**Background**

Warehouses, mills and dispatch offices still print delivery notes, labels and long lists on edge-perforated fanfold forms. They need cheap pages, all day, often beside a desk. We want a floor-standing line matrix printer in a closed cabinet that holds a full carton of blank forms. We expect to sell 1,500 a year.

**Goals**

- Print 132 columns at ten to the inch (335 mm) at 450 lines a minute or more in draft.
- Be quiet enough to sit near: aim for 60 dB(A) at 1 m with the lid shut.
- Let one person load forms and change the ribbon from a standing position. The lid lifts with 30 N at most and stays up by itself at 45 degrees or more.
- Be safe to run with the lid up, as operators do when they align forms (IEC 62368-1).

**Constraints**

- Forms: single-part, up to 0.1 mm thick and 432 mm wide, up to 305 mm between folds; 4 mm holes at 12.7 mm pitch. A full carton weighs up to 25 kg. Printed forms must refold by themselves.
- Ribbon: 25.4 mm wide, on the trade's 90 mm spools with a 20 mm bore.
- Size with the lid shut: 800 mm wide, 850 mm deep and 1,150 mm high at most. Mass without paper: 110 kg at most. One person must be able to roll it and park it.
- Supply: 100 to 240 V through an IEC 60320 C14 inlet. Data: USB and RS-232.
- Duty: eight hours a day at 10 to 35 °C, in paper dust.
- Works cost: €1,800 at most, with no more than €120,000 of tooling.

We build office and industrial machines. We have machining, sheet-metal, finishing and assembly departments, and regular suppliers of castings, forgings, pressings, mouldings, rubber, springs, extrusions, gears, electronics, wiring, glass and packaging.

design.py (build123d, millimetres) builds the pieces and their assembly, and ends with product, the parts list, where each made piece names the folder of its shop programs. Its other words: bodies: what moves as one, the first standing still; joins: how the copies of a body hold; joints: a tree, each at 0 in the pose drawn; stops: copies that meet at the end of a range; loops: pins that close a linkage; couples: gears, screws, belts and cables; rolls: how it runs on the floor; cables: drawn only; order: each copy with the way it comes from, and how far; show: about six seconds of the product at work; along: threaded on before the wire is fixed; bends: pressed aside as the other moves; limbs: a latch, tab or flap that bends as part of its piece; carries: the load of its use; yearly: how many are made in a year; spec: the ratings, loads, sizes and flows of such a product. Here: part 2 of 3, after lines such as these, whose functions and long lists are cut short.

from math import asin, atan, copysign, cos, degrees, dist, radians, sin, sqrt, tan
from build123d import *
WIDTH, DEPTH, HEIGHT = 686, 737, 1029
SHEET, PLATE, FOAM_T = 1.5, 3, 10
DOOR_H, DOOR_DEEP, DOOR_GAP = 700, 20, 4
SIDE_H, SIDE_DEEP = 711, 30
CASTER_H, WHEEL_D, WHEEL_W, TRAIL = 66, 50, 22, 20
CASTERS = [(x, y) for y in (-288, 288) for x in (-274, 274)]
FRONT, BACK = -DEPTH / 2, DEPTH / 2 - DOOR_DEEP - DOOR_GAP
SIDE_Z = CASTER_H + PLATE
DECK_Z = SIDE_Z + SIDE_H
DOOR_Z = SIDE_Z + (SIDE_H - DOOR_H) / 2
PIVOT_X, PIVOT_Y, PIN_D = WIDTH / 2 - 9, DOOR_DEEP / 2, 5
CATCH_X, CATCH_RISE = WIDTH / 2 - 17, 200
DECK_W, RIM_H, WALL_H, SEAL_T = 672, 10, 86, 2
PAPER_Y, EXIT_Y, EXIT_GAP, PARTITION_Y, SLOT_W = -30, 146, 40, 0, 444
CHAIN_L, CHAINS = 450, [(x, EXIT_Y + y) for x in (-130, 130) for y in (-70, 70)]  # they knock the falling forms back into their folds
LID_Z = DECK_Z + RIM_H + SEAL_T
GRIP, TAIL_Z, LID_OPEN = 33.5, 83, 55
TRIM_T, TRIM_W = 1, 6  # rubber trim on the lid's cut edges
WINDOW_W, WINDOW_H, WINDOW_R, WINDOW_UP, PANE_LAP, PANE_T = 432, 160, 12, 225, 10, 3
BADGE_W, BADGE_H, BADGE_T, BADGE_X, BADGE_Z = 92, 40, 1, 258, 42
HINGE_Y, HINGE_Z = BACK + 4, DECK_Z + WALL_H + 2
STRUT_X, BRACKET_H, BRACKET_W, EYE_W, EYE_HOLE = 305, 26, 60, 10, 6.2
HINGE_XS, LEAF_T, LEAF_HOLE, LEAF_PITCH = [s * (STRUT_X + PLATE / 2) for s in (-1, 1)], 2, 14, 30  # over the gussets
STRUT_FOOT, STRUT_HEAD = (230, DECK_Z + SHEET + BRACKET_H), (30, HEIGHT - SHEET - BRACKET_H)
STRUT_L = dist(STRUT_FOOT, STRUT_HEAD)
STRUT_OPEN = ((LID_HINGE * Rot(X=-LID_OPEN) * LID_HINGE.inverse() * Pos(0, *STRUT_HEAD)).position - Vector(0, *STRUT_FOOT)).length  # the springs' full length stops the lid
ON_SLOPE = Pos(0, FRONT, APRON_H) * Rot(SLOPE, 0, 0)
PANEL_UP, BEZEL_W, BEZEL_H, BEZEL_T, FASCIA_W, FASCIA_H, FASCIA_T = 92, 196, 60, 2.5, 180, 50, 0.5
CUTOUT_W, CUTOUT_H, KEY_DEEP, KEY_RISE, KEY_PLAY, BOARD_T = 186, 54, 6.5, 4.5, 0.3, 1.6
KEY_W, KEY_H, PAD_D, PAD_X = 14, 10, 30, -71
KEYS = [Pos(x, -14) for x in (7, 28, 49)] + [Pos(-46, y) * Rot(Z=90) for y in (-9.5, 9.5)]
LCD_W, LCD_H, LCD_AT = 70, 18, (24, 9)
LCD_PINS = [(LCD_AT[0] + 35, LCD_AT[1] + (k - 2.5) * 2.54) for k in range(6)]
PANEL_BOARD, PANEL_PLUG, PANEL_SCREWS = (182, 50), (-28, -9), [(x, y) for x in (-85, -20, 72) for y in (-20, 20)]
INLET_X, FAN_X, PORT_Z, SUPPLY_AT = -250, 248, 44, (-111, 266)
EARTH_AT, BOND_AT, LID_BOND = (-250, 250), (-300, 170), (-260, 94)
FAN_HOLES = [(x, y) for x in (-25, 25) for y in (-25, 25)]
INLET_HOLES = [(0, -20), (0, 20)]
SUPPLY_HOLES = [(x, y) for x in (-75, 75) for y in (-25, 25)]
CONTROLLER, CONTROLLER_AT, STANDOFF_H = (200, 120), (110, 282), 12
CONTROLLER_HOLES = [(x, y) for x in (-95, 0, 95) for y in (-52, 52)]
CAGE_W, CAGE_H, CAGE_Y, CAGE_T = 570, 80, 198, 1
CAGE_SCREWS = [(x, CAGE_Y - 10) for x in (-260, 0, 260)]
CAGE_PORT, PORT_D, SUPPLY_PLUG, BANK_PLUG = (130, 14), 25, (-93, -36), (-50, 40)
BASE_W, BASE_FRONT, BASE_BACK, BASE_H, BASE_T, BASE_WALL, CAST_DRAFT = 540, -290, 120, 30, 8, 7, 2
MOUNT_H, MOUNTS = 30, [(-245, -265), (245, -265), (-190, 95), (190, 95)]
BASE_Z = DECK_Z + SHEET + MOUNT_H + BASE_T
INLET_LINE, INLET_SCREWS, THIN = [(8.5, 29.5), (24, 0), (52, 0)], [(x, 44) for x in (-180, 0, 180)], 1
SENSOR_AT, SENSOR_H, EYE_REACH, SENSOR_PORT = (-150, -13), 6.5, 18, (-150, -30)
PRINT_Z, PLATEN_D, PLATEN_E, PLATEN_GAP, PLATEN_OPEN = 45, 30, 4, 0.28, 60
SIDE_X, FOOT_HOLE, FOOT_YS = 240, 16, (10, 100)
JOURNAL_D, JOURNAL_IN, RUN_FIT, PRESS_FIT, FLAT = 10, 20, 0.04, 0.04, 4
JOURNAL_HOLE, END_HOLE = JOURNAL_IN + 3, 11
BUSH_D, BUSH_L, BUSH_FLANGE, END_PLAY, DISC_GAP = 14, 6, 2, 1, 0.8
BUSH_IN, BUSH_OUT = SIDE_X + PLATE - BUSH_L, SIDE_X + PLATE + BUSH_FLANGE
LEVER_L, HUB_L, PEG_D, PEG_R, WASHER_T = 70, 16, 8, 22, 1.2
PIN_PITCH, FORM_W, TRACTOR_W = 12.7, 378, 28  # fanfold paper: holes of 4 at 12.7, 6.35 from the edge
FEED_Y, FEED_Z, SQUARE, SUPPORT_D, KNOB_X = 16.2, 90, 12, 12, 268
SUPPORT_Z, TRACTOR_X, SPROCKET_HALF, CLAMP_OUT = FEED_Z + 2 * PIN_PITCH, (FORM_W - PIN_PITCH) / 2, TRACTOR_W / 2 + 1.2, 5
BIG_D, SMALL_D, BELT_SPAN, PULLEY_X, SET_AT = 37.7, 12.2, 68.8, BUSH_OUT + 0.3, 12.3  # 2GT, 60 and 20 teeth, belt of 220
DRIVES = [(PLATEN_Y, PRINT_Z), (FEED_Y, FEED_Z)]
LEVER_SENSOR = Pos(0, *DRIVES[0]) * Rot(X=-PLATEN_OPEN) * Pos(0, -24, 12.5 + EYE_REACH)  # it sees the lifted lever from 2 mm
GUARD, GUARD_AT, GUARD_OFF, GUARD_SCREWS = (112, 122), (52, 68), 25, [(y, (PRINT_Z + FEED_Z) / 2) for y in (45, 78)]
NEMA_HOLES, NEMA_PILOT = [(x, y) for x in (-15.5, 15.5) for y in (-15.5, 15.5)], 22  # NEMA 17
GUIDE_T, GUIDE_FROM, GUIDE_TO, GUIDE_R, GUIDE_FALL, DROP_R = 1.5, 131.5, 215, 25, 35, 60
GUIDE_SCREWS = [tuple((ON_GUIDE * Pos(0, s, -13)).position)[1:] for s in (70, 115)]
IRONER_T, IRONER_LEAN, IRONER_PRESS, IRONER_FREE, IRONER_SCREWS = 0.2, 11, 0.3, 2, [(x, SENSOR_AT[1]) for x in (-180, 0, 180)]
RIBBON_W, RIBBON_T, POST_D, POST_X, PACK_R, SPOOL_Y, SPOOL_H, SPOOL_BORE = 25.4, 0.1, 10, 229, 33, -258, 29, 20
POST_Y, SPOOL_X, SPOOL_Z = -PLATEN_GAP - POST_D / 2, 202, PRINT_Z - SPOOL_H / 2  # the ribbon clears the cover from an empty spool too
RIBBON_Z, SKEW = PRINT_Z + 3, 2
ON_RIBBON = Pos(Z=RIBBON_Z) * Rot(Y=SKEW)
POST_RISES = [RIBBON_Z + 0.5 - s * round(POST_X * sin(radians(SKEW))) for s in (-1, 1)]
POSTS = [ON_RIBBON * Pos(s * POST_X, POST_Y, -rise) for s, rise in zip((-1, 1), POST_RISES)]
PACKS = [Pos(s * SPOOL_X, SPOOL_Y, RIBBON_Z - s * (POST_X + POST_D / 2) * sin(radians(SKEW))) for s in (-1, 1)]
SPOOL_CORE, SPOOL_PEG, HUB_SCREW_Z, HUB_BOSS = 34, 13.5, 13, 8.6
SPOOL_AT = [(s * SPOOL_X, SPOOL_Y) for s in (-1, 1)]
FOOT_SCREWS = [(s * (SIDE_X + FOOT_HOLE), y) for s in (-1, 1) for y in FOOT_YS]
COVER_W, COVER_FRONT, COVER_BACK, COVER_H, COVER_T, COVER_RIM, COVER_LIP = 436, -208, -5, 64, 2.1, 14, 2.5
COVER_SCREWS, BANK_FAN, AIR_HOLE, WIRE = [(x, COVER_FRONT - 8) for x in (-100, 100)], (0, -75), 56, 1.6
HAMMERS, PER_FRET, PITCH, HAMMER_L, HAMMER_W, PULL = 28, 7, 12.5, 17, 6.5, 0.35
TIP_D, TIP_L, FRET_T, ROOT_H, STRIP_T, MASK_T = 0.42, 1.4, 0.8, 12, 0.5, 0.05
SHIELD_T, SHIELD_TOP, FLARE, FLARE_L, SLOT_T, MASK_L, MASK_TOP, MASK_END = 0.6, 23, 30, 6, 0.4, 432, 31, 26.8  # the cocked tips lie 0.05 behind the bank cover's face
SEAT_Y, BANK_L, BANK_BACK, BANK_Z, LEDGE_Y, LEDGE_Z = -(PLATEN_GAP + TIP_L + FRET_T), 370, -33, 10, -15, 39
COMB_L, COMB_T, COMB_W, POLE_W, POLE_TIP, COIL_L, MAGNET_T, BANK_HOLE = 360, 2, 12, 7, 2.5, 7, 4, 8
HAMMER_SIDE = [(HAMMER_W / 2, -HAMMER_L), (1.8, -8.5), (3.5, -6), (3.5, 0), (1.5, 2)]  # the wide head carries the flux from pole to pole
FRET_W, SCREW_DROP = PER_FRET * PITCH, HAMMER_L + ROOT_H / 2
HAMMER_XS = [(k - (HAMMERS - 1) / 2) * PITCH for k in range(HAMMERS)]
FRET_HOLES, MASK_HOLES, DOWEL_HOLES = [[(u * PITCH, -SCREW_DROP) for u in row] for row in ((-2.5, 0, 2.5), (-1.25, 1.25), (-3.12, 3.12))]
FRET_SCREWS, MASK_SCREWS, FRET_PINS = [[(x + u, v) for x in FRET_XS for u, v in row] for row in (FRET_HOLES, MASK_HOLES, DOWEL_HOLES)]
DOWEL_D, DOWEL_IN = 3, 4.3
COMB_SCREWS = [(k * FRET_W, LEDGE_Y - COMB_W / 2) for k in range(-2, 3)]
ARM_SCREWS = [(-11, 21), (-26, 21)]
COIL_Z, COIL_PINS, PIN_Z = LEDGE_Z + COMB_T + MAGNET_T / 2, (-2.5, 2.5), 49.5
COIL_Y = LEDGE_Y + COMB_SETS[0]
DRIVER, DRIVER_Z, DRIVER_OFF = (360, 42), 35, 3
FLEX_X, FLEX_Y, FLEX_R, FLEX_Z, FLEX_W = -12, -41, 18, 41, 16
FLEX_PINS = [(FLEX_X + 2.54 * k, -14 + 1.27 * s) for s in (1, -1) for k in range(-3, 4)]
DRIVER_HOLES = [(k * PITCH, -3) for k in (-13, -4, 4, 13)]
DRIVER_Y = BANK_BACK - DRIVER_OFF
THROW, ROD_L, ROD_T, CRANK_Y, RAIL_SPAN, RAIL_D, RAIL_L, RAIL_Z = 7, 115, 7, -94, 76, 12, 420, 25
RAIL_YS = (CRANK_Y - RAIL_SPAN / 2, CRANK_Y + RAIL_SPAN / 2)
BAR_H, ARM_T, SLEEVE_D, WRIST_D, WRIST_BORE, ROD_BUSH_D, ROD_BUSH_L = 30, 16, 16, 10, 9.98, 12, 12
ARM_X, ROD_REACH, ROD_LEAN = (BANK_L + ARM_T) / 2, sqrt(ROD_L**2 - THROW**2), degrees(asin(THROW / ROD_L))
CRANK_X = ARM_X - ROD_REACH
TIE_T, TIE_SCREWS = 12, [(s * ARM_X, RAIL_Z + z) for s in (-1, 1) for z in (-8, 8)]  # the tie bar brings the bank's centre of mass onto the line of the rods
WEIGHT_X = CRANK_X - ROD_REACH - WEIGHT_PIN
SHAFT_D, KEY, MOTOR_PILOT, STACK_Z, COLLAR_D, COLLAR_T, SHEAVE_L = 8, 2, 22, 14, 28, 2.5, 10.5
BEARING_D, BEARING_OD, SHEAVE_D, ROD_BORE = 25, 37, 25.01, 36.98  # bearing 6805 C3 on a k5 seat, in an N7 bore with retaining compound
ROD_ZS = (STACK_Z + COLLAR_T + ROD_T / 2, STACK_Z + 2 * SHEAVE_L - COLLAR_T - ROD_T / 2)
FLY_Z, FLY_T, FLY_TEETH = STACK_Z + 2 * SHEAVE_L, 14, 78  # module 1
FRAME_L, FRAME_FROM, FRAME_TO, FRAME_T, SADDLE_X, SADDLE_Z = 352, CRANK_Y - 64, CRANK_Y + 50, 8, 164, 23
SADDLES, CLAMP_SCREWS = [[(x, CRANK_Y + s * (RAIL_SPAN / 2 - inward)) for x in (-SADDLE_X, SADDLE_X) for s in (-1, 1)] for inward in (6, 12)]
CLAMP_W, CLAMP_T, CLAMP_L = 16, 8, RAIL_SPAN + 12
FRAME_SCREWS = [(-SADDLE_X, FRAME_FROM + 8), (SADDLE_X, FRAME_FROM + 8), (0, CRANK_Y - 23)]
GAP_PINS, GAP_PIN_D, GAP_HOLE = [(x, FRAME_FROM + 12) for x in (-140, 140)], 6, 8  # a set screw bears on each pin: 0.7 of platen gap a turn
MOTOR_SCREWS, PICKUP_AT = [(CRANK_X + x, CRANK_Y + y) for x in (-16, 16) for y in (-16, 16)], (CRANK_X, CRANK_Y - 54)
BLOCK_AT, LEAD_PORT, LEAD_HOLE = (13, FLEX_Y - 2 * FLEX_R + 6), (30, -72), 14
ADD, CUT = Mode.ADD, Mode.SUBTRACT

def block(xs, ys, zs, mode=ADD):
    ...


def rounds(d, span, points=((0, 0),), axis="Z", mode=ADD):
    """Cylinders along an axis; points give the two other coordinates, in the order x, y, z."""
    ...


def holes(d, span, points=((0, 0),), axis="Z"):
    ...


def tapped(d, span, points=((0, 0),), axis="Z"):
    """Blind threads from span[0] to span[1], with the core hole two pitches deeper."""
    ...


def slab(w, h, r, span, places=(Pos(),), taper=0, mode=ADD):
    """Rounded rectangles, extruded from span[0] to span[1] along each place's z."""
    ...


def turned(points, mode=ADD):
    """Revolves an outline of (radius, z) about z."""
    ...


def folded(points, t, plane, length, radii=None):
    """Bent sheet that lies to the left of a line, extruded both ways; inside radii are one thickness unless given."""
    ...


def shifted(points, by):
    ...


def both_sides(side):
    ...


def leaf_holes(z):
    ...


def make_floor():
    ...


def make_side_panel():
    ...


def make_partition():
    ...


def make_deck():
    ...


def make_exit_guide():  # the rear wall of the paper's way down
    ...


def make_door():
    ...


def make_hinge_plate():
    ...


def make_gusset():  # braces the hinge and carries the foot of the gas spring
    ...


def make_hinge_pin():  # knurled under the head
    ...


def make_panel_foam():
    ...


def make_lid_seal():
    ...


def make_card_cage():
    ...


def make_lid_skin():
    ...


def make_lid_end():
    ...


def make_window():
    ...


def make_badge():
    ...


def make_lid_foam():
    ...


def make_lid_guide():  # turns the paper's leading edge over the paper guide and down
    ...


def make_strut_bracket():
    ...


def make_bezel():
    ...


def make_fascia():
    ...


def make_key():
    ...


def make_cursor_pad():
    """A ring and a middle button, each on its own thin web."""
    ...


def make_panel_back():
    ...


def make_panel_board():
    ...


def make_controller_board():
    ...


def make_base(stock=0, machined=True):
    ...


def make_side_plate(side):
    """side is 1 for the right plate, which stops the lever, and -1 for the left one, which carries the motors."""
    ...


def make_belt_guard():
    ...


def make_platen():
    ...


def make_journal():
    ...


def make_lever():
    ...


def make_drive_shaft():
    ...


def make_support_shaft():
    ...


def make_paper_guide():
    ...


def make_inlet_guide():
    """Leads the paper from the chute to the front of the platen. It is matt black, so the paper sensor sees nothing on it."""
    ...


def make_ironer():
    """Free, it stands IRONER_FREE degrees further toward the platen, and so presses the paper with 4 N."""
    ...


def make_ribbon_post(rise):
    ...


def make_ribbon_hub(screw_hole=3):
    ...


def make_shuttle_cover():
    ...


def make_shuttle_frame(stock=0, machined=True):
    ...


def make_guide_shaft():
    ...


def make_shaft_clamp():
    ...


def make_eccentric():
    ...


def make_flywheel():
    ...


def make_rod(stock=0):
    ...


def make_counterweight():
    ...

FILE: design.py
def make_tie_bar():
    with BuildPart() as bar:
        block((-BANK_L / 2 - ARM_T, BANK_L / 2 + ARM_T), (-TIE_T, 0), (RAIL_Z - BAR_H / 2, RAIL_Z + BAR_H / 2))
        holes(5.5, (-TIE_T, 0), TIE_SCREWS, "Y")
    return bar.part

# ---- Hammer bank
def bank_section(stock=0):
    root = PRINT_Z - HAMMER_L
    fins = [p for y in (-28, -22, -16, -10) for p in ((y, BANK_Z), (y, BANK_Z + 6), (y + 3, BANK_Z + 6), (y + 3, BANK_Z))]
    return [(BANK_BACK, BANK_Z), *fins, (SEAT_Y + stock, BANK_Z), (SEAT_Y + stock, root), (LEDGE_Y, root), (LEDGE_Y, LEDGE_Z), (BANK_BACK, LEDGE_Z)]


def make_bank_body():
    with BuildPart() as body:
        with BuildSketch(Plane.YZ):
            Polygon(*bank_section(), align=None)
        extrude(amount=BANK_L / 2, both=True)
        tapped(3, (SEAT_Y, SEAT_Y - BANK_HOLE), shifted(FRET_SCREWS + MASK_SCREWS, (0, PRINT_Z)), "Y")
        holes(DOWEL_D - 0.01, (SEAT_Y, SEAT_Y - DOWEL_IN - 1), shifted(FRET_PINS, (0, PRINT_Z)), "Y")
        tapped(3, (BANK_BACK, BANK_BACK + BANK_HOLE), shifted(DRIVER_HOLES, (0, DRIVER_Z)), "Y")
        tapped(3, (LEDGE_Z, LEDGE_Z - BANK_HOLE), COMB_SCREWS)
        for s in (-1, 1):
            tapped(5, (s * BANK_L / 2, s * (BANK_L / 2 - END_HOLE)), ARM_SCREWS, "X")
    return body.part


def make_pole_comb(stock=0):
    """Two combs with the magnet between them give each hammer its pair of poles, hard-chromed against its return."""
    face = SEAT_Y - PULL
    with BuildPart() as comb:
        with BuildSketch():
            with Locations((0, LEDGE_Y - COMB_W / 2)):
                Rectangle(COMB_L, COMB_W)
            with GridLocations(PITCH, 0, HAMMERS, 1):  # wide under the coil, so that only the tip saturates
                Polygon(*both_sides([(POLE_W / 2, LEDGE_Y), (POLE_W / 2, face - 5), (POLE_TIP / 2, face - 0.6), (POLE_TIP / 2, face + stock)]), align=None)
        extrude(amount=COMB_T)
        holes(3.4, (0, COMB_T), COMB_SCREWS)
    return comb.part


def make_fret():
    """Seven hammers of 28 N/mm; the magnet holds each back with 12 N, and it stores 1.7 mJ."""
    with BuildPart() as fret:
        with BuildSketch() as outline:
            with Locations((0, -SCREW_DROP)):
                Rectangle(FRET_W - 0.6, ROOT_H)
            with GridLocations(PITCH, 0, PER_FRET, 1):
                Polygon(*both_sides(HAMMER_SIDE), align=None)
            fillet([v for v in outline.vertices() if abs(v.Y + HAMMER_L) < 0.01 and abs(v.X) < FRET_W / 2 - 1], 1.5)
        extrude(amount=FRET_T)
        holes(3.4, (0, FRET_T), FRET_HOLES + MASK_HOLES)
        holes(DOWEL_D + 0.02, (0, FRET_T), DOWEL_HOLES)
    return fret.part


def make_spacer_strip():
    with BuildPart() as strip:
        block((-COMB_L / 2, COMB_L / 2), (-HAMMER_L - ROOT_H, -HAMMER_L), (0, STRIP_T))
        holes(3.4, (0, STRIP_T), FRET_SCREWS + MASK_SCREWS + FRET_PINS)
    return strip.part


def make_bank_cover():
    """Its flared top leads the ribbon into the slot."""
    lip = (SHIELD_TOP + FLARE_L * cos(radians(FLARE)), -FLARE_L * sin(radians(FLARE)))
    with BuildPart() as cover:
        folded([(-HAMMER_L - ROOT_H, 0), (SHIELD_TOP, 0), lip], SHIELD_T, Plane.YZ, COMB_L)
        holes(3.4, (0, SHIELD_T), FRET_SCREWS + MASK_SCREWS + FRET_PINS)
        holes(2, (0, SHIELD_T), [(x, 0) for x in HAMMER_XS])
    return cover.part


def mask_layer(length, top, t):
    """It has its own screws and clears the heads of the frets' screws, so a new mask leaves the hammers alone."""
    block((-length / 2, length / 2), (-HAMMER_L - ROOT_H, top), (0, t))
    holes(3.4, (0, t), MASK_SCREWS)
    holes(6.5, (0, t), FRET_SCREWS)


def make_mask_strip():
    with BuildPart() as strip:
        mask_layer(COMB_L, -HAMMER_L, SLOT_T)
    return strip.part


def make_ribbon_mask():
    with BuildPart() as mask:
        mask_layer(MASK_L, MASK_TOP, MASK_T)
        for s in (-1, 1):  # narrow ends cover the margins through the whole stroke, and run between the flanges of the ribbon posts
            v = RIBBON_Z - PRINT_Z + s * POST_X * sin(radians(SKEW))
            block((s * MASK_L / 2, s * (MASK_L / 2 + THROW)), (v - MASK_END / 2, v + MASK_END / 2), (0, MASK_T))
        holes(2.5, (0, MASK_T), [(x, 0) for x in HAMMER_XS])
    return mask.part

# ---- Bought parts
def make_standard(name):
    """A screw, nut, washer or pin by its standard name."""
    kind, size = name.split()
    d, length = ([float(v) for v in size.strip("M").split("x")] + [0])[:2]
    with BuildPart() as part:
        if kind in ("ISO4762", "ISO7380", "TAPPING"):
            r, h, crown = {"ISO4762": (0.75 * d + 0.5, d, 0.75 * d + 0.2), "ISO7380": (0.95 * d, 0.55 * d, 0.45 * d), "TAPPING": (0.95 * d, 0.8 * d, 0.6 * d)}[kind]
            turned([(0, -length), (d / 2, -length), (d / 2, 0), (r, 0), (r, h * (0.9 if kind == "ISO4762" else 0.3)), (crown, h), (0, h)])
            with BuildSketch(Plane.XY.offset(h)):
                RegularPolygon(0.38 * d, 6)
            extrude(amount=-h / 2, mode=CUT)
        elif kind in ("ISO4032", "ISO10511"):
            flats, h, top = {4: (7, 3.2, 5), 6: (10, 5.2, 7), 10: (16, 8.4, 11.4)}[d]
            with BuildSketch():
                RegularPolygon(flats / 2, 6, major_radius=False)
                Circle(d / 2, mode=CUT)
            extrude(amount=h)
            if kind == "ISO10511":
                turned([(d / 2, h), (0.47 * flats, h), (0.4 * flats, top), (d / 2, top)])
        elif kind == "CLINCH":
            shank, body, h = {3: (4.2, 6.3, 1.5), 4: (5.4, 7.9, 2)}[d]
            turned([(d / 2, -0.9), (shank / 2, -0.9), (shank / 2, 0), (body / 2, 0), (body / 2, h), (d / 2, h)])
        elif kind in ("ISO7089", "NYLON"):
            rounds(2 * d, (0, {5: 1, 6: 1.6}[d]))
            holes({5: 5.3, 6: 6.4}[d], (0, 2))
        elif kind == "STANDOFF":
            r = {3: 2.1, 4: 3.55}[d]
            turned([(d / 2, 0), (r, 0), (r, length), (d / 2, length)])
        else:
            rounds(d, (0, -length if kind == "ISO4026" else length))
    return part.part


def make_ring(bore, outside, length, flange=0):
    with BuildPart() as ring:
        rounds(outside, (0, length))
        if flange:
            rounds(outside + 4, (length, length + flange))
        holes(bore, (0, length + flange))
    return ring.part


def make_disc_spring():
    with BuildPart() as disc:
        turned([(5.1, 0), (5.6, 0), (10, DISC_GAP - 0.5), (10, DISC_GAP), (9.5, DISC_GAP), (5.1, 0.5)])
    return disc.part


def make_clip(bore, rise):
    """Self-adhesive foot with a loop about x."""
    with BuildPart() as clip:
        slab(12, 12, 1, (0, 1.5))
        block((-1.5, 1.5), (-2, 2), (0, rise))
        rounds(bore + 2.4, (-1.5, 1.5), [(0, rise)], "X")
        holes(bore, (-6, 6), [(0, rise)], "X")
    return clip.part


def make_chain():
    with BuildPart() as chain:
        slab(18, 9, 4, (0, 1), [Pos(4.5, 0)])
        holes(4.3, (0, 1))
        rounds(4.5, (0, CHAIN_L), [(10, 0)])
    return chain.part


def make_caster_stem():
    with BuildPart() as stem:
        turned([(0, -13), (7, -13), (7, -11.1), (4, -11.1), (4, -3.9), (16, -3.9), (16, 0), (5, 0), (5, 20), (0, 20)])
    return stem.part


def make_caster(brake):
    axle = WHEEL_D / 2 - CASTER_H
    with BuildPart() as caster:
        with BuildSketch(Plane.YZ) as cheek:
            Polygon((-TRAIL - 8, axle - 8), (-TRAIL + 8, axle - 8), (16, -11), (-TRAIL - 8, -11), align=None)
            fillet(cheek.vertices().group_by(Axis.Y)[0], 7)
        extrude(amount=WHEEL_W / 2 + 3, both=True)
        block((-WHEEL_W / 2 - 0.5, WHEEL_W / 2 + 0.5), (-40, 40), (-CASTER_H, -13.5), CUT)
        rounds(8, (-WHEEL_W / 2 - 4, WHEEL_W / 2 + 4), [(-TRAIL, axle)], "X")
        rounds(36, (-11, -4))
        holes(8.1, (-11, -4))
        holes(14.2, (-14, -11))
        if brake:
            with BuildSketch(Plane.XZ.offset(TRAIL)):
                Polygon((13, -36), (26, -27), (41, -31), (41, -29), (25, -22), (25, -12), (13, -12), align=None)
            extrude(amount=7, both=True)
    return caster.part


def make_wheel():
    with BuildPart() as wheel:
        rounds(WHEEL_D, (-WHEEL_W / 2, WHEEL_W / 2), axis="X")
        fillet(wheel.edges().filter_by(GeomType.CIRCLE), 3)
        holes(8.2, (-WHEEL_W / 2, WHEEL_W / 2), axis="X")
    return wheel.part


def make_catch():
    reach = DOOR_GAP + DOOR_DEEP - SHEET
    with BuildPart() as catch:
        turned([(0, -8), (2, -8), (2, 0), (8, 0), (8, reach), (0, reach)])
    return catch.part


def make_leaf(side):
    """Half of a butt hinge: -1 the fixed leaf with the pin, 1 the lid's leaf."""
    with BuildPart() as leaf:
        block((-25, 25), (-4, LEAF_T - 4), (0, side * 22))
        rounds(8, (-25, 25), axis="X")
        for span in [(-12.2, 12.2)] if side < 0 else [(-25, -12), (12, 25)]:
            block(span, (-5, 5), (-5, 5), CUT)
        rounds(4 + 0.1 * (side > 0), (-25, 25), axis="X", mode=ADD if side < 0 else CUT)
        holes(4.5, (-4, 0), [(s * LEAF_PITCH / 2, side * LEAF_HOLE) for s in (-1, 1)], "Y")
    return leaf.part


def make_strut(tube):
    """Gas spring along z from the lower eye; the piston meets the gland at full length."""
    gland = STRUT_L - 190
    piston = gland + 12 + STRUT_OPEN - STRUT_L
    with BuildPart() as strut:
        if tube:
            turned([(4.05, gland), (9, gland), (9, STRUT_L - 24), (4, STRUT_L - 22), (4, STRUT_L - 6), (0, STRUT_L - 6), (0, STRUT_L - 30), (7.5, STRUT_L - 30), (7.5, gland + 12), (4.05, gland + 12)])
        else:
            turned([(0, 6), (4, 6), (4, piston), (7.4, piston), (7.4, piston + 8), (0, piston + 8)])
        rounds(16, (0.2 - EYE_W / 2, EYE_W / 2 - 0.2), [(0, STRUT_L * tube)], "X")
        holes(8.1, (-EYE_W / 2, EYE_W / 2), [(0, STRUT_L * tube)], "X")
    return strut.part


def make_lid_trim():
    """Edge trim along the bottom of a lid end and up its rear edge."""
    front, back, low, high = FRONT + GRIP + 1, BACK - SHEET + TRIM_T, SHEET - TRIM_T, TAIL_Z - 1
    with BuildPart() as trim:
        with BuildSketch(Plane.YZ):
            Polygon((front, low), (back, low), (back, high), (back - TRIM_W, high), (back - TRIM_W, low + TRIM_W), (front, low + TRIM_W), align=None)
        extrude(amount=SHEET / 2 + TRIM_T, both=True)
        block((-SHEET / 2, SHEET / 2), (front - 1, BACK - SHEET), (SHEET, high + 1), CUT)
    return trim.part


def make_grip_trim():
    """The same trim on the edge behind the lid's front grip."""
    edge, half = FRONT + GRIP, WIDTH / 2 - 4
    with BuildPart() as trim:
        block((-half, half), (edge + TRIM_T - TRIM_W, edge + TRIM_T), (-TRIM_T, SHEET + TRIM_T))
        block((-half - 1, half + 1), (edge - TRIM_W, edge), (0, SHEET), CUT)
    return trim.part


def make_shoulder_screw():
    with BuildPart() as screw:
        turned([(0, -11), (3, -11), (3, 0), (4, 0), (4, EYE_W), (6.5, EYE_W), (6.5, EYE_W + 5.5), (0, EYE_W + 5.5)])
    return screw.part


def make_wrist_pin():
    with BuildPart() as pin:
        rounds(WRIST_D, (0, BAR_H))
        chamfer(pin.edges().filter_by(GeomType.CIRCLE), 0.5)
    return pin.part


def make_mount():
    with BuildPart() as mount:
        rounds(25, (0, MOUNT_H))
        rounds(6, (-18, MOUNT_H + 18))
    return mount.part


def make_display():
    with BuildPart() as display:
        slab(74.5, 25, 1, (-KEY_DEEP, 0), [Pos(*LCD_AT)])
        slab(LCD_W - 0.6, LCD_H - 0.6, 1, (0, 2), [Pos(*LCD_AT)])
        rounds(0.8, (-KEY_DEEP - 3, -KEY_DEEP), LCD_PINS)
    return display.part


def make_supply():
    with BuildPart() as supply:
        slab(225, 124, 2, (0, 41))
        block((-113, -98), (-50, 50), (20, 41), CUT)  # terminal step
        holes(4, (0, 6), SUPPLY_HOLES)
    return supply.part


def make_inlet():
    with BuildPart() as inlet:
        slab(56, 52, 4, (0, 3))
        slab(48, 28, 1, (-40, 0))
        slab(24.5, 16.5, 3, (-14, 3), [Pos(-9, 0)], mode=CUT)  # IEC 60320 C14
        for x, y in ((-16, -2), (-9, 2), (-2, -2)):
            block((x - 1, x + 1), (y - 2, y + 2), (-14, -2))
        slab(11, 19, 1, (3, 7), [Pos(15, 0)])  # rocker
        holes(3.4, (0, 3), INLET_HOLES)
    return inlet.part


def make_fan():
    with BuildPart() as fan:
        slab(60, 60, 4, (0, 25))
        holes(57, (0, 25))
        rounds(26, (1, 24))
        for k in range(7):
            with Locations(Rot(Z=360 * k / 7) * Pos(20.5, 0, 12) * Rot(X=40)):
                Box(17, 14, 1)
        holes(4.3, (0, 25), FAN_HOLES)
    return fan.part


def make_fan_guard():
    with BuildPart() as guard:
        for d in (12, 24, 36, 48, 58):
            add(make_ring(d - 3.2, d, WIRE))
        with Locations(Rot(Z=45), Rot(Z=-45)):
            Box(70, WIRE, WIRE, align=(Align.CENTER, Align.CENTER, Align.MIN))
        rounds(9, (0, WIRE), FAN_HOLES)
        holes(5, (0, WIRE), FAN_HOLES)
    return guard.part


def make_grommet():
    with BuildPart() as grommet:
        turned([(9, -2), (14, -2), (14, 0), (PORT_D / 2, 0), (PORT_D / 2, CAGE_T), (14, CAGE_T), (14, CAGE_T + 2), (9, CAGE_T + 2)])
    return grommet.part


def make_stepper(length):
    with BuildPart() as motor:
        slab(42.3, 42.3, 4, (-length, 0))
        rounds(NEMA_PILOT, (0, 2))
        holes(5.1, (-15, 2))
        holes(3, (-4.8, 0), NEMA_HOLES)
    return motor.part


def make_stepper_shaft(length):
    with BuildPart() as shaft:
        rounds(5, (-15, length))
        block((2, 3), (-3, 3), (6, length), CUT)
    return shaft.part


def make_shuttle_motor():
    with BuildPart() as motor:
        rounds(62, (-32, 0))
        rounds(MOTOR_PILOT - RUN_FIT, (0, 2))
        holes(12.1, (-25, 2))
        holes(4, (-8, 0), shifted(MOTOR_SCREWS, (-CRANK_X, -CRANK_Y)))
    return motor.part


def make_shuttle_motor_shaft():
    top, r = FLY_Z + FLY_T - 0.5, SHAFT_D / 2 - 0.01
    with BuildPart() as shaft:
        turned([(0, -25), (6, -25), (6, STACK_Z), (r, STACK_Z), (r, top), (3, top), (3, top + 10), (0, top + 10)])
        block((0, r + KEY / 2 - 0.1), (0.01 - KEY / 2, KEY / 2 - 0.01), (STACK_Z + 1, top - 1))
    return shaft.part


def make_pulley(d, bore, hub):
    with BuildPart() as pulley:
        turned([(bore / 2, 0), (d / 2 + 1.6, 0), (d / 2 + 1.6, 0.8), (d / 2, 0.8), (d / 2, 7.8), (d / 2 + 1.6, 7.8), (d / 2 + 1.6, 8.6), (hub / 2, 8.6), (hub / 2, HUB_L), (bore / 2, HUB_L)])
        holes(4, (0, hub), [(0, SET_AT)], "X")
    return pulley.part


def make_belt():
    with BuildPart() as belt:
        with BuildSketch():
            for grow, mode in ((1, ADD), (0, CUT)):
                a, b = BIG_D / 2 + grow, SMALL_D / 2 + grow
                s = (a - b) / BELT_SPAN
                c = sqrt(1 - s * s)
                Circle(a, mode=mode)
                Polygon((-a * c, a * s), (a * c, a * s), (b * c, BELT_SPAN + b * s), (-b * c, BELT_SPAN + b * s), align=None, mode=mode)
                with Locations((0, BELT_SPAN)):
                    Circle(b, mode=mode)
        extrude(amount=6)
    return belt.part


def make_knob():
    with BuildPart() as knob:
        turned([(JOURNAL_D / 2, 0), (11, 0), (11, 9), (20, 11), (20, 23), (18, 25), (0, 25), (0, HUB_L + 1), (JOURNAL_D / 2, HUB_L + 1)])
        holes(3, (11, 25), [(20.5 * cos(radians(a)), 20.5 * sin(radians(a))) for a in range(0, 360, 30)])
        holes(4, (0, 11), [(0, 4.5)], "X")
    return knob.part


def make_tractor(side):
    """The pin belt runs round the sprocket, behind a gate that is hinged on the outer side."""
    half, rise = TRACTOR_W / 2, SUPPORT_Z - FEED_Z
    with BuildPart() as tractor:
        with BuildSketch(Plane.YZ):
            with Locations((FEED_Y, rise / 2)):
                SlotCenterToCenter(rise, 2 * FEED_Y, rotation=90)
        extrude(amount=half, both=True)
        block((-half, half), (-4, -1), (-6, rise + 8))
        block((side * (half - 4), side * half), (-1, 1), (0, rise))
        block((-2.5, 2.5), (-4, -1), (-3, rise + 3), CUT)
        rounds(3.8, (-3, 1), [(0, k * PIN_PITCH) for k in range(3)], "Y")
        holes(22.2, (-half, half), [(FEED_Y, 0)], "X")
        holes(SUPPORT_D, (-half, half), [(FEED_Y, rise)], "X")
        block((side * half, side * (half + CLAMP_OUT)), (-8, 8), (rise - 4, rise + 4))  # clamp lever
    return tractor.part


def make_sprocket():
    half = TRACTOR_W / 2
    with BuildPart() as sprocket:
        turned([(0, -SPROCKET_HALF), (12, -SPROCKET_HALF), (12, -half - 0.1), (11, -half - 0.1), (11, half + 0.1), (12, half + 0.1), (12, SPROCKET_HALF), (0, SPROCKET_HALF)])
        Box(SQUARE + 0.08, SQUARE + 0.08, 2 * TRACTOR_W, mode=CUT)
    return sprocket.part


def make_spool():
    r = SPOOL_BORE / 2 + 0.05
    with BuildPart() as spool:
        turned([(r, 0), (45, 0), (45, 1.5), (SPOOL_CORE / 2, 1.5), (SPOOL_CORE / 2, SPOOL_H - 1.5), (45, SPOOL_H - 1.5), (45, SPOOL_H), (r, SPOOL_H)])
        holes(3.2, (0, 5), [(SPOOL_PEG, 0)])
        holes(16, (0, SPOOL_H), [(31 * cos(radians(a)), 31 * sin(radians(a))) for a in range(0, 360, 90)])
    return spool.part


def make_ribbon():
    outer = POST_D / 2 + RIBBON_T
    with BuildPart() as run:
        folded(both_sides([(POST_X + outer, SPOOL_Y), (POST_X + outer, POST_Y + outer)]), RIBBON_T, Plane.XY, RIBBON_W, [POST_D / 2] * 2)
    with BuildPart() as ribbon:
        add(ON_RIBBON * run.part)
        with Locations(*PACKS):
            Cylinder(PACK_R, RIBBON_W)
            Cylinder(SPOOL_CORE / 2, RIBBON_W, mode=CUT)
    return ribbon.part


def make_sensor(reach):
    """It looks along y."""
    with BuildPart() as sensor:
        slab(12, reach + 6, 2, (0, SENSOR_H), [Pos(0, reach / 2 - 3)])
        holes(4.3, (0, SENSOR_H))
    return sensor.part


def make_flex_foot():
    """The moving end of the flex circuit: a stiffener on a pin header."""
    off, row = DRIVER_Y - BOARD_T - FLEX_Y, FLEX_PINS[0][1]
    with BuildPart() as foot:
        block((FLEX_X - 9, FLEX_X + 9), (row - 4, row + 1.5), (0, off))
        block((FLEX_X - 9, FLEX_X + 9), (row - 4, FLEX_Z + FLEX_W / 2 - DRIVER_Z), (off, off + 1))
        rounds(0.8, (-BOARD_T - 1, 0), FLEX_PINS)
    return foot.part


def make_flex_block():
    """Its fixed end, which takes the two plugs of the harness."""
    with BuildPart() as end:
        block((-22, 6), (-6, 6), (0, SENSOR_H))
        block((-22, -6), (-6, 6), (0, FLEX_Z + FLEX_W / 2 - FRAME_T))
        holes(4.3, (0, SENSOR_H))
    return end.part


def make_coil():
    """One winding runs round the upper pole and, the other way, round the lower one. 1 A cancels the magnet: 8 W in a shot, 0.8 W in text."""
    with BuildPart() as coil:
        slab(11.6, 14, 2, (0, COIL_L), [Rot(-90, 0, 0)])
        for s in (-1, 1):
            block((-POLE_W / 2 - 0.15, POLE_W / 2 + 0.15), (0, COIL_L), (s * (MAGNET_T / 2 - 0.15), s * (MAGNET_T / 2 + COMB_T + 0.15)), CUT)
        rounds(0.8, (DRIVER_Y - COIL_Y - 3, 0), [(x, PIN_Z - COIL_Z) for x in COIL_PINS], "Y")
    return coil.part


def make_magnet():
    with BuildPart() as magnet:
        block((-40, 40), (-COMB_W / 2, COMB_W / 2), (0, MAGNET_T))
    return magnet.part


def make_tip():
    with BuildPart() as tip:
        turned([(0, 0), (0.6, 0), (TIP_D / 2, 0.5), (TIP_D / 2, TIP_L), (0, TIP_L)])
    return tip.part


# Screws in the mechanism and the ribbon posts go in with thread-locking compound; the comb screws are stainless, so as not to short the magnets
STANDARD = {
    "Caster nut": "ISO10511 M10", "Door washer": "NYLON M5", "Catch nut": "ISO10511 M4", "Hinge screw": "ISO7380 M4x8", "Hinge nut": "CLINCH M4", "Strut nut": "ISO10511 M6",
    "Panel screw": "TAPPING 2.9x9.5", "Supply screw": "ISO7380 M4x6", "Standoff": "STANDOFF M3x12", "Controller screw": "ISO7380 M3x8", "Inlet screw": "ISO7380 M3x8",
    "Inlet nut": "CLINCH M3", "Fan screw": "TAPPING 4.8x13", "Earth stud": "STUD M4x12", "Earth nut": "ISO4032 M4", "Cage screw": "ISO7380 M4x6", "Cage nut": "CLINCH M4",
    "Mount nut": "ISO10511 M6", "Ribbon motor screw": "ISO7380 M3x12", "Stepper screw": "ISO7380 M3x6", "Foot screw": "ISO4762 M5x10", "Support screw": "ISO7380 M5x12",
    "Guide screw": "ISO7380 M4x8", "Guide nut": "CLINCH M4", "Ironer screw": "ISO7380 M4x8", "Cover screw": "ISO7380 M4x10", "Sensor screw": "ISO7380 M4x14",
    "Set screw": "ISO4026 M4x6", "Hub screw": "ISO4026 M3x6", "Lever screw": "ISO4762 M5x10", "Frame screw": "ISO4762 M5x16",
    "Saddle screw": "ISO4762 M5x25", "Motor screw": "ISO7380 M4x14", "Crank washer": "ISO7089 M6", "Crank nut": "ISO10511 M6", "Tie screw": "ISO7380 M5x20",
    "Arm screw": "ISO7380 M5x25", "Comb screw": "ISO7380 M3x12", "Fret screw": "ISO7380 M3x8", "Fret pin": "ISO2338 3x6", "Mask screw": "ISO7380 M3x10", "Driver screw": "ISO7380 M3x10",
    "Gap pin": "ISO2338 6x16", "Gap screw": "ISO4026 M4x10", "Block screw": "ISO7380 M4x14", "Chute screw": "ISO7380 M4x8", "Guard post": "STANDOFF M4x25", "Guard screw": "ISO7380 M4x8",
    "Chain stud": "STUD M4x12", "Chain nut": "ISO10511 M4"}

# Places of the sub-assemblies, and the ways a screw's head can face
HALF_TURN = Rot(Z=180)
DECK, LID, MECH = Pos(Z=DECK_Z), Pos(Z=LID_Z), Pos(0, PAPER_Y, BASE_Z)
PANEL = LID * ON_SLOPE * Pos(0, PANEL_UP)
FACE_DOWN, FACE_FRONT = Rot(X=180), Rot(X=90)
FACE_REAR, FACE_LEFT, FACE_RIGHT = (Plane((0, 0, 0), x, z).location for x, z in (((-1, 0, 0), (0, 1, 0)), ((0, 0, 1), (-1, 0, 0)), ((0, 0, 1), (1, 0, 0))))
SIDE = Plane((-WIDTH / 2, 0, SIDE_Z + SIDE_H / 2), (0, 1, 0), (1, 0, 0)).location
DOOR = Pos(0, FRONT, DOOR_Z + DOOR_H / 2) * FACE_REAR
PIVOT = Pos(-PIVOT_X, FRONT + PIVOT_Y)
CATCH = Pos(CATCH_X, -BACK, SIDE_Z + SIDE_H / 2 + CATCH_RISE) * FACE_FRONT
WALL, CARD = DECK * Pos(0, BACK, 0), DECK * Pos(*CONTROLLER_AT, STANDOFF_H)
SEAT = MECH * Pos(0, SEAT_Y, PRINT_Z) * FACE_REAR
CRANK = MECH * Pos(CRANK_X, CRANK_Y)
WEIGHT = MECH * Pos(WEIGHT_X, CRANK_Y, RAIL_Z)
BOTH = (Pos(), HALF_TURN)

BRACKETS = [Pos(s * STRUT_X, STRUT_HEAD[0], HEIGHT - SHEET) * turn * FACE_DOWN for s, turn in zip((1, -1), BOTH)]
EYES = [Pos(s * STRUT_X, *p) * turn for p in (STRUT_FOOT, STRUT_HEAD) for s, turn in zip((1, -1), BOTH)]
STRUT_WAY = (Vector(0, *STRUT_HEAD) - Vector(0, *STRUT_FOOT)).normalized()
STRUTS = [Plane((s * (STRUT_X - EYE_W / 2), *STRUT_FOOT), (1, 0, 0), STRUT_WAY).location for s in (1, -1)]
SWIVELS, WHEELS = [Pos(*p, CASTER_H) for p in CASTERS], [Pos(x, y - TRAIL, WHEEL_D / 2) for x, y in CASTERS]
HINGE_SCREWS = [Pos(x, BACK, z) * FACE_REAR for s in (-1, 1) for x, z in leaf_holes(HINGE_Z + s * LEAF_HOLE)]
SPOOLS = [MECH * Pos(*p) for p in SPOOL_AT]

HUBS = [MECH * p * Pos(Z=-PRINT_Z) for p in PACKS]
HANGERS = [DECK * Pos(*p) * FACE_DOWN for p in CHAINS]
STEPPERS = [MECH * Pos(-SIDE_X, y + BELT_SPAN, z) * FACE_LEFT for y, z in DRIVES]
PULLEYS = [MECH * Pos(-PULLEY_X, y + span, z) * FACE_LEFT for span in (0, BELT_SPAN) for y, z in DRIVES]
LEVER = MECH * Pos(BUSH_OUT + DISC_GAP, *DRIVES[0]) * FACE_RIGHT
KNOB = MECH * Pos(KNOB_X, *DRIVES[1]) * FACE_RIGHT
SIDES = ((-1, FACE_LEFT), (1, FACE_RIGHT))
RODS = [CRANK * Pos(0, THROW, ROD_ZS[0]) * Rot(Z=-ROD_LEAN), CRANK * Pos(0, -THROW, ROD_ZS[1]) * Rot(Z=180 - ROD_LEAN)]
SENSORS = [MECH * Pos(*SENSOR_AT, IRONER_T), MECH * Pos(*PICKUP_AT, FLY_Z), MECH * Pos(SIDE_X + PLATE, 0) * LEVER_SENSOR * FACE_RIGHT * Rot(Z=90)]
STUDS = [DECK * Pos(*EARTH_AT), DECK * Pos(*BOND_AT), LID * Pos(LID_BOND[0], BACK, LID_BOND[1]) * FACE_FRONT]
FANS = [WALL * Pos(FAN_X, -SHEET, PORT_Z) * FACE_FRONT, MECH * Pos(*BANK_FAN, COVER_H)]
TRACTORS = [MECH * Pos(s * TRACTOR_X, 0, FEED_Z) for s in (-1, 1)]
CLIP_RISE, TRUNK_X, TRUNK_Y, TRUNK_Z = 7, 244, 150, 14
CLIPS = [*[Pos(334, y, HEIGHT - SHEET) * Rot(Z=90) * FACE_DOWN for y in (150, -30)], *[PANEL * Pos(*p, -SHEET) * Rot(Z=a) * FACE_DOWN for p, a in (((330, 130), 90), ((230, 0), 0))]]
COVER_AT, MASK_AT = FRET_T + STRIP_T, FRET_T + STRIP_T + SHIELD_T + SLOT_T
BLOCK = MECH * Pos(*BLOCK_AT, FRAME_T)


def copies(piece, places):
    return [place * piece for place in places]


def fix(name, places):
    return copies(make_standard(STANDARD[name]), places)


if __name__ == "__main__":
    assembly = Compound(children=[
        Pos(Z=CASTER_H) * make_floor(),  # Floor-1
        *copies(make_side_panel(), [t * SIDE for t in BOTH]),  # Side panel
        Pos(0, PARTITION_Y, SIDE_Z) * make_partition(),  # Partition-1
        DECK * make_deck(),  # Deck-1
        DECK * Pos(0, EXIT_Y + EXIT_GAP / 2, SHEET) * make_exit_guide(),  # Exit guide-1
        *fix("Chain stud", [p * Pos(Z=-SHEET) for p in HANGERS]),  # Chain stud
        *copies(make_chain(), HANGERS),  # Fold chain
        *fix("Chain nut", [p * Pos(Z=1) for p in HANGERS]),  # Chain nut
        *copies(make_gusset(), [DECK * Pos(x, 0) for x in (STRUT_X, -STRUT_X - PLATE)]),  # Gusset
        *copies(make_hinge_plate(), [t * PIVOT * Pos(Z=z) for t in BOTH for z in (SIDE_Z + SHEET, DECK_Z - SHEET - PLATE)]),  # Hinge plate
        *copies(make_door(), [t * DOOR for t in BOTH]),  # Door
        *copies(make_hinge_pin(), [t * PIVOT * p for t in BOTH for p in (Pos(Z=SIDE_Z + SHEET) * FACE_DOWN, Pos(Z=DECK_Z - SHEET))]),  # Hinge pin
        *fix("Door washer", [t * PIVOT * Pos(Z=DOOR_Z - 1) for t in BOTH]),  # Door washer
        *copies(make_panel_foam(), [t * p * Pos(Z=SHEET) for p in (DOOR, SIDE) for t in BOTH]),  # Panel foam
        *copies(make_catch(), [t * CATCH for t in BOTH]),  # Catch
        *fix("Catch nut", [t * CATCH * Pos(Z=-SHEET) * FACE_DOWN for t in BOTH]),  # Catch nut
        *copies(make_caster_stem(), SWIVELS),  # Caster stem
        *copies(make_caster(True), SWIVELS[:2]),  # Braked caster
        *copies(make_caster(False), SWIVELS[2:]),  # Caster
        *copies(make_wheel(), WHEELS),  # Wheel
        *copies(make_ring(10.5, 30, 2.5), [Pos(*p, SIDE_Z) for p in CASTERS]),  # Caster washer
        *fix("Caster nut", [Pos(*p, SIDE_Z + 2.5) for p in CASTERS]),  # Caster nut
        DECK * Pos(0, SHEET / 2 - BACK, RIM_H) * make_lid_seal(),  # Lid seal-1

        LID * make_lid_skin(),  # Lid skin-1
        *copies(make_lid_end(), [LID * Plane.YZ.offset(x).location for x in (-WIDTH / 2, WIDTH / 2 - SHEET)]),  # Lid end
        *copies(make_lid_trim(), [LID * Pos(s * (WIDTH - SHEET) / 2, 0) for s in (-1, 1)]),  # Lid trim
        LID * make_grip_trim(),  # Grip trim-1
        LID * ON_SLOPE * Pos(0, WINDOW_UP, -SHEET - PANE_T) * make_window(),  # Window-1
        LID * Pos(BADGE_X, FRONT, BADGE_Z) * FACE_FRONT * make_badge(),  # Badge-1
        Pos(0, 132, HEIGHT - SHEET - FOAM_T) * make_lid_foam(),  # Lid foam-1
        MECH * make_lid_guide(),  # Lid guide-1
        *copies(make_leaf(-1), [Pos(x, HINGE_Y, HINGE_Z) for x in HINGE_XS]),  # Fixed leaf
        *copies(make_leaf(1), [Pos(x, HINGE_Y, HINGE_Z) for x in HINGE_XS]),  # Lid leaf
        *fix("Hinge screw", [p * Pos(Z=LEAF_T) for p in HINGE_SCREWS]),  # Hinge screw
        *fix("Hinge nut", [p * Pos(Z=-SHEET) * FACE_DOWN for p in HINGE_SCREWS]),  # Hinge nut
        *copies(make_strut_bracket(), BRACKETS),  # Strut bracket
        *copies(make_strut(False), STRUTS),  # Strut rod
        *copies(make_strut(True), STRUTS),  # Strut tube
        *copies(make_shoulder_screw(), [p * FACE_LEFT for p in EYES]),  # Strut screw
        *fix("Strut nut", [p * Pos(PLATE, 0) * FACE_RIGHT for p in EYES]),  # Strut nut
        PANEL * make_bezel(),  # Bezel-1
        PANEL * Pos(Z=BEZEL_T) * make_fascia(),  # Fascia-1
        *copies(make_key(), [PANEL * p for p in KEYS]),  # Key
        PANEL * Pos(PAD_X, 0) * make_cursor_pad(),  # Cursor pad-1
        PANEL * make_display(),  # Display-1
        PANEL * Pos(Z=-KEY_DEEP - BOARD_T) * make_panel_board(),  # Panel board-1
        PANEL * make_panel_back(),  # Panel back-1
        *fix("Panel screw", [PANEL * Pos(*p, -KEY_DEEP - BOARD_T - 2) * FACE_DOWN for p in PANEL_SCREWS]),  # Panel screw

        DECK * Pos(*SUPPLY_AT, SHEET) * make_supply(),  # Power supply-1
        *fix("Supply screw", [DECK * Pos(*p) * FACE_DOWN for p in shifted(SUPPLY_HOLES, SUPPLY_AT)]),  # Supply screw
        CARD * make_controller_board(),  # Controller board-1
        *fix("Standoff", [DECK * Pos(*p) for p in shifted(CONTROLLER_HOLES, CONTROLLER_AT)]),  # Standoff
        *fix("Controller screw", [CARD * Pos(*p, BOARD_T) for p in CONTROLLER_HOLES]),  # Controller screw
        WALL * Pos(INLET_X, 0, PORT_Z) * FACE_REAR * make_inlet(),  # Mains inlet-1
        *fix("Inlet screw", [WALL * Pos(INLET_X, 3, PORT_Z + z) * FACE_REAR for _, z in INLET_HOLES]),  # Inlet screw
        *fix("Inlet nut", [WALL * Pos(INLET_X, -SHEET, PORT_Z + z) * FACE_FRONT for _, z in INLET_HOLES]),  # Inlet nut
        *copies(make_fan(), FANS),  # Fan
        FANS[1] * Pos(Z=25) * make_fan_guard(),  # Fan guard-1
        *fix("Fan screw", [side * Pos(*p) for side in (FANS[0] * Pos(Z=-SHEET) * FACE_DOWN, FANS[1] * Pos(Z=-COVER_T) * FACE_DOWN, FANS[1] * Pos(Z=25 + WIRE)) for p in FAN_HOLES]),  # Fan screw
        *fix("Earth stud", STUDS),  # Earth stud
        *copies(make_ring(4.3, 8, 1), [p * Pos(Z=SHEET) for p in STUDS]),  # Earth washer
        *fix("Earth nut", [p * Pos(Z=SHEET + 1) for p in STUDS] + [STUDS[0] * Pos(Z=SHEET + 4.2)]),  # Earth nut
        *copies(make_clip(9.5, CLIP_RISE), CLIPS),  # Cable clip
        *copies(make_clip(19, TRUNK_Z - SHEET), [DECK * Pos(s * TRUNK_X, TRUNK_Y, SHEET) * Rot(Z=90) for s in (-1, 1)]),  # Harness clip
        DECK * Pos(0, CAGE_Y, SHEET) * make_card_cage(),  # Card cage-1
        DECK * Pos(CAGE_PORT[0], CAGE_Y, SHEET + CAGE_PORT[1]) * FACE_REAR * make_grommet(),  # Grommet-1
        *fix("Cage screw", [DECK * Pos(*p, SHEET + CAGE_T) for p in CAGE_SCREWS]),  # Cage screw
        *fix("Cage nut", [DECK * Pos(*p) * FACE_DOWN for p in CAGE_SCREWS]),  # Cage nut

        MECH * make_base(),  # Base-1
        *copies(make_mount(), [MECH * Pos(*p, -BASE_T - MOUNT_H) for p in MOUNTS]),  # Mount
        *fix("Mount nut", [MECH * Pos(*p) * end for end in (Pos(), Pos(Z=DECK_Z - BASE_Z) * FACE_DOWN) for p in MOUNTS]),  # Mount nut
        MECH * Pos(-SIDE_X, 0) * make_side_plate(-1),  # Left plate-1
        MECH * Pos(SIDE_X, 0) * make_side_plate(1),  # Right plate-1
        *fix("Foot screw", [MECH * Pos(*p, PLATE) for p in FOOT_SCREWS]),  # Foot screw
        *copies(make_ring(JOURNAL_D, BUSH_D, BUSH_L, BUSH_FLANGE), [MECH * Pos(s * BUSH_IN, *p) * face for s, face in SIDES for p in DRIVES]),  # Flanged bush
        MECH * Pos(END_PLAY - BUSH_IN, PLATEN_D / 2, PRINT_Z) * FACE_RIGHT * make_platen(),  # Platen-1
        *copies(make_journal(), [MECH * Pos(x, *DRIVES[0]) * face for x, face in ((END_PLAY - BUSH_IN, FACE_LEFT), (BUSH_IN, FACE_RIGHT))]),  # Journal
        LEVER * Pos(Z=-DISC_GAP) * make_disc_spring(),  # Disc spring-1
        LEVER * make_lever(),  # Lever-1
        LEVER * Pos(Z=HUB_L) * make_ring(5.3, 15, WASHER_T),  # Lever washer-1
        *fix("Lever screw", [LEVER * Pos(Z=HUB_L + WASHER_T)]),  # Lever screw
        MECH * Pos(0, *DRIVES[1]) * FACE_RIGHT * make_drive_shaft(),  # Drive shaft-1
        KNOB * make_knob(),  # Knob-1
        MECH * Pos(0, FEED_Y, SUPPORT_Z) * FACE_RIGHT * make_support_shaft(),  # Support shaft-1
        *fix("Support screw", [MECH * Pos(s * (SIDE_X + PLATE), FEED_Y, SUPPORT_Z) * face for s, face in SIDES]),  # Support screw
        TRACTORS[0] * make_tractor(-1),  # Left tractor-1
        TRACTORS[1] * make_tractor(1),  # Right tractor-1
        *copies(make_sprocket(), [p * Pos(0, FEED_Y) * FACE_RIGHT for p in TRACTORS]),  # Sprocket
        *copies(make_stepper(40), STEPPERS),  # Stepper
        *copies(make_stepper_shaft(24), STEPPERS),  # Stepper shaft
        *fix("Stepper screw", [m * Pos(*p, PLATE) for m in STEPPERS for p in NEMA_HOLES]),  # Stepper screw
        *copies(make_pulley(BIG_D, JOURNAL_D, 22), PULLEYS[:2]),  # Large pulley
        *copies(make_pulley(SMALL_D, 5.02, 16), PULLEYS[2:]),  # Small pulley
        *fix("Set screw", [p * Pos(flat + 6, 0, z) * Rot(Y=90) for p, flat, z in zip(PULLEYS + [KNOB], (FLAT, FLAT, 2, 2, FLAT), [SET_AT] * 4 + [4.5])]),  # Set screw
        *copies(make_belt(), [p * Pos(Z=1.3) for p in PULLEYS[:2]]),  # Belt
        *fix("Guard post", [MECH * Pos(-SIDE_X, *p) * FACE_LEFT for p in GUARD_SCREWS]),  # Guard post
        MECH * Pos(-SIDE_X - GUARD_OFF - SHEET, *GUARD_AT) * FACE_RIGHT * make_belt_guard(),  # Belt guard-1
        *fix("Guard screw", [MECH * Pos(-SIDE_X - GUARD_OFF - SHEET, *p) * FACE_LEFT for p in GUARD_SCREWS]),  # Guard screw
        MECH * make_inlet_guide(),  # Inlet guide-1
        *fix("Chute screw", [MECH * Pos(*p, THIN) for p in INLET_SCREWS]),  # Chute screw
        MECH * make_paper_guide(),  # Paper guide-1
        *fix("Guide screw", [MECH * Pos(s * (SIDE_X + PLATE), *p) * face for s, face in SIDES for p in GUIDE_SCREWS]),  # Guide screw
        *fix("Guide nut", [MECH * Pos(s * (SIDE_X - GUIDE_T), *p) * face * FACE_DOWN for s, face in SIDES for p in GUIDE_SCREWS]),  # Guide nut
        MECH * make_ironer(),  # Ironer-1
        *fix("Ironer screw", [MECH * Pos(*p, IRONER_T) for p in IRONER_SCREWS]),  # Ironer screw
        SENSORS[0] * make_sensor(EYE_REACH),  # Paper sensor-1
        SENSORS[1] * make_sensor(13),  # Pickup-1
        SENSORS[2] * make_sensor(EYE_REACH),  # Platen sensor-1
        *fix("Sensor screw", [p * Pos(Z=SENSOR_H) for p in SENSORS]),  # Sensor screw
        *copies(make_stepper(25), [p * Pos(Z=-BASE_T) for p in SPOOLS]),  # Ribbon motor
        *copies(make_stepper_shaft(35), [p * Pos(Z=-BASE_T) for p in SPOOLS]),  # Ribbon motor shaft
        *fix("Ribbon motor screw", [m * Pos(*p) for m in SPOOLS for p in NEMA_HOLES]),  # Ribbon motor screw
        *copies(make_ribbon_hub(), HUBS),  # Ribbon hub
        *fix("Hub screw", [p * Pos(8, 0, HUB_SCREW_Z) * Rot(Y=90) for p in HUBS]),  # Hub screw
        *copies(make_spool(), [p * Pos(Z=SPOOL_Z) for p in HUBS]),  # Spool

        MECH * POSTS[0] * make_ribbon_post(POST_RISES[0]),  # Tall ribbon post-1
        MECH * POSTS[1] * make_ribbon_post(POST_RISES[1]),  # Ribbon post-1
        MECH * make_ribbon(),  # Ribbon-1
        MECH * make_shuttle_cover(),  # Shuttle cover-1
        *fix("Cover screw", [MECH * Pos(*p, COVER_T) for p in COVER_SCREWS]),  # Cover screw

        MECH * make_shuttle_frame(),  # Shuttle frame-1

        *fix("Frame screw", [MECH * Pos(*p, FRAME_T) for p in FRAME_SCREWS]),  # Frame screw
        *fix("Gap pin", [MECH * Pos(*p, -BASE_T) for p in GAP_PINS]),  # Gap pin
        *fix("Gap screw", [MECH * Pos(x, y - GAP_PIN_D / 2 - 10, FRAME_T / 2) * FACE_FRONT for x, y in GAP_PINS]),  # Gap screw
        *copies(make_guide_shaft(), [MECH * Pos(0, y, RAIL_Z) * FACE_RIGHT for y in RAIL_YS]),  # Guide shaft
        *copies(make_shaft_clamp(), [MECH * Pos(s * SADDLE_X, CRANK_Y, RAIL_Z + RAIL_D / 2) for s in (-1, 1)]),  # Shaft clamp
        *fix("Saddle screw", [MECH * Pos(*p, RAIL_Z + RAIL_D / 2 + CLAMP_T) for p in CLAMP_SCREWS]),  # Saddle screw
        BLOCK * make_flex_block(),  # Flex block-1
        *fix("Block screw", [BLOCK * Pos(Z=SENSOR_H)]),  # Block screw
        CRANK * make_shuttle_motor(),  # Shuttle motor-1
        CRANK * make_shuttle_motor_shaft(),  # Shuttle motor shaft-1
        *fix("Motor screw", [MECH * Pos(*p, FRAME_T) for p in MOTOR_SCREWS]),  # Motor screw
        *copies(make_eccentric(), [CRANK * Pos(Z=STACK_Z), CRANK * Pos(Z=FLY_Z) * FACE_DOWN]),  # Eccentric
        CRANK * Pos(Z=FLY_Z) * make_flywheel(),  # Flywheel-1
        *fix("Crank washer", [CRANK * Pos(Z=FLY_Z + FLY_T)]),  # Crank washer
        *fix("Crank nut", [CRANK * Pos(Z=FLY_Z + FLY_T + 1.6)]),  # Crank nut
        *copies(make_rod(), RODS),  # Rod
        *copies(make_ring(BEARING_D, 28.8, ROD_T), [p * Pos(Z=-ROD_T / 2) for p in RODS]),  # Inner ring
        *copies(make_ring(28.83, BEARING_OD, ROD_T), [p * Pos(Z=-ROD_T / 2) for p in RODS]),  # Outer ring
        *copies(make_ring(WRIST_D + RUN_FIT, ROD_BUSH_D, ROD_BUSH_L), [p * Pos(ROD_L, 0, -ROD_BUSH_L / 2) for p in RODS]),  # Rod bush
        *copies(make_wrist_pin(), [CRANK * Pos(s * ROD_REACH, 0, z - BAR_H / 2) for s, z in ((1, RAIL_Z), (-1, ROD_ZS[1]))]),  # Wrist pin
        WEIGHT * make_counterweight(),  # Counterweight-1
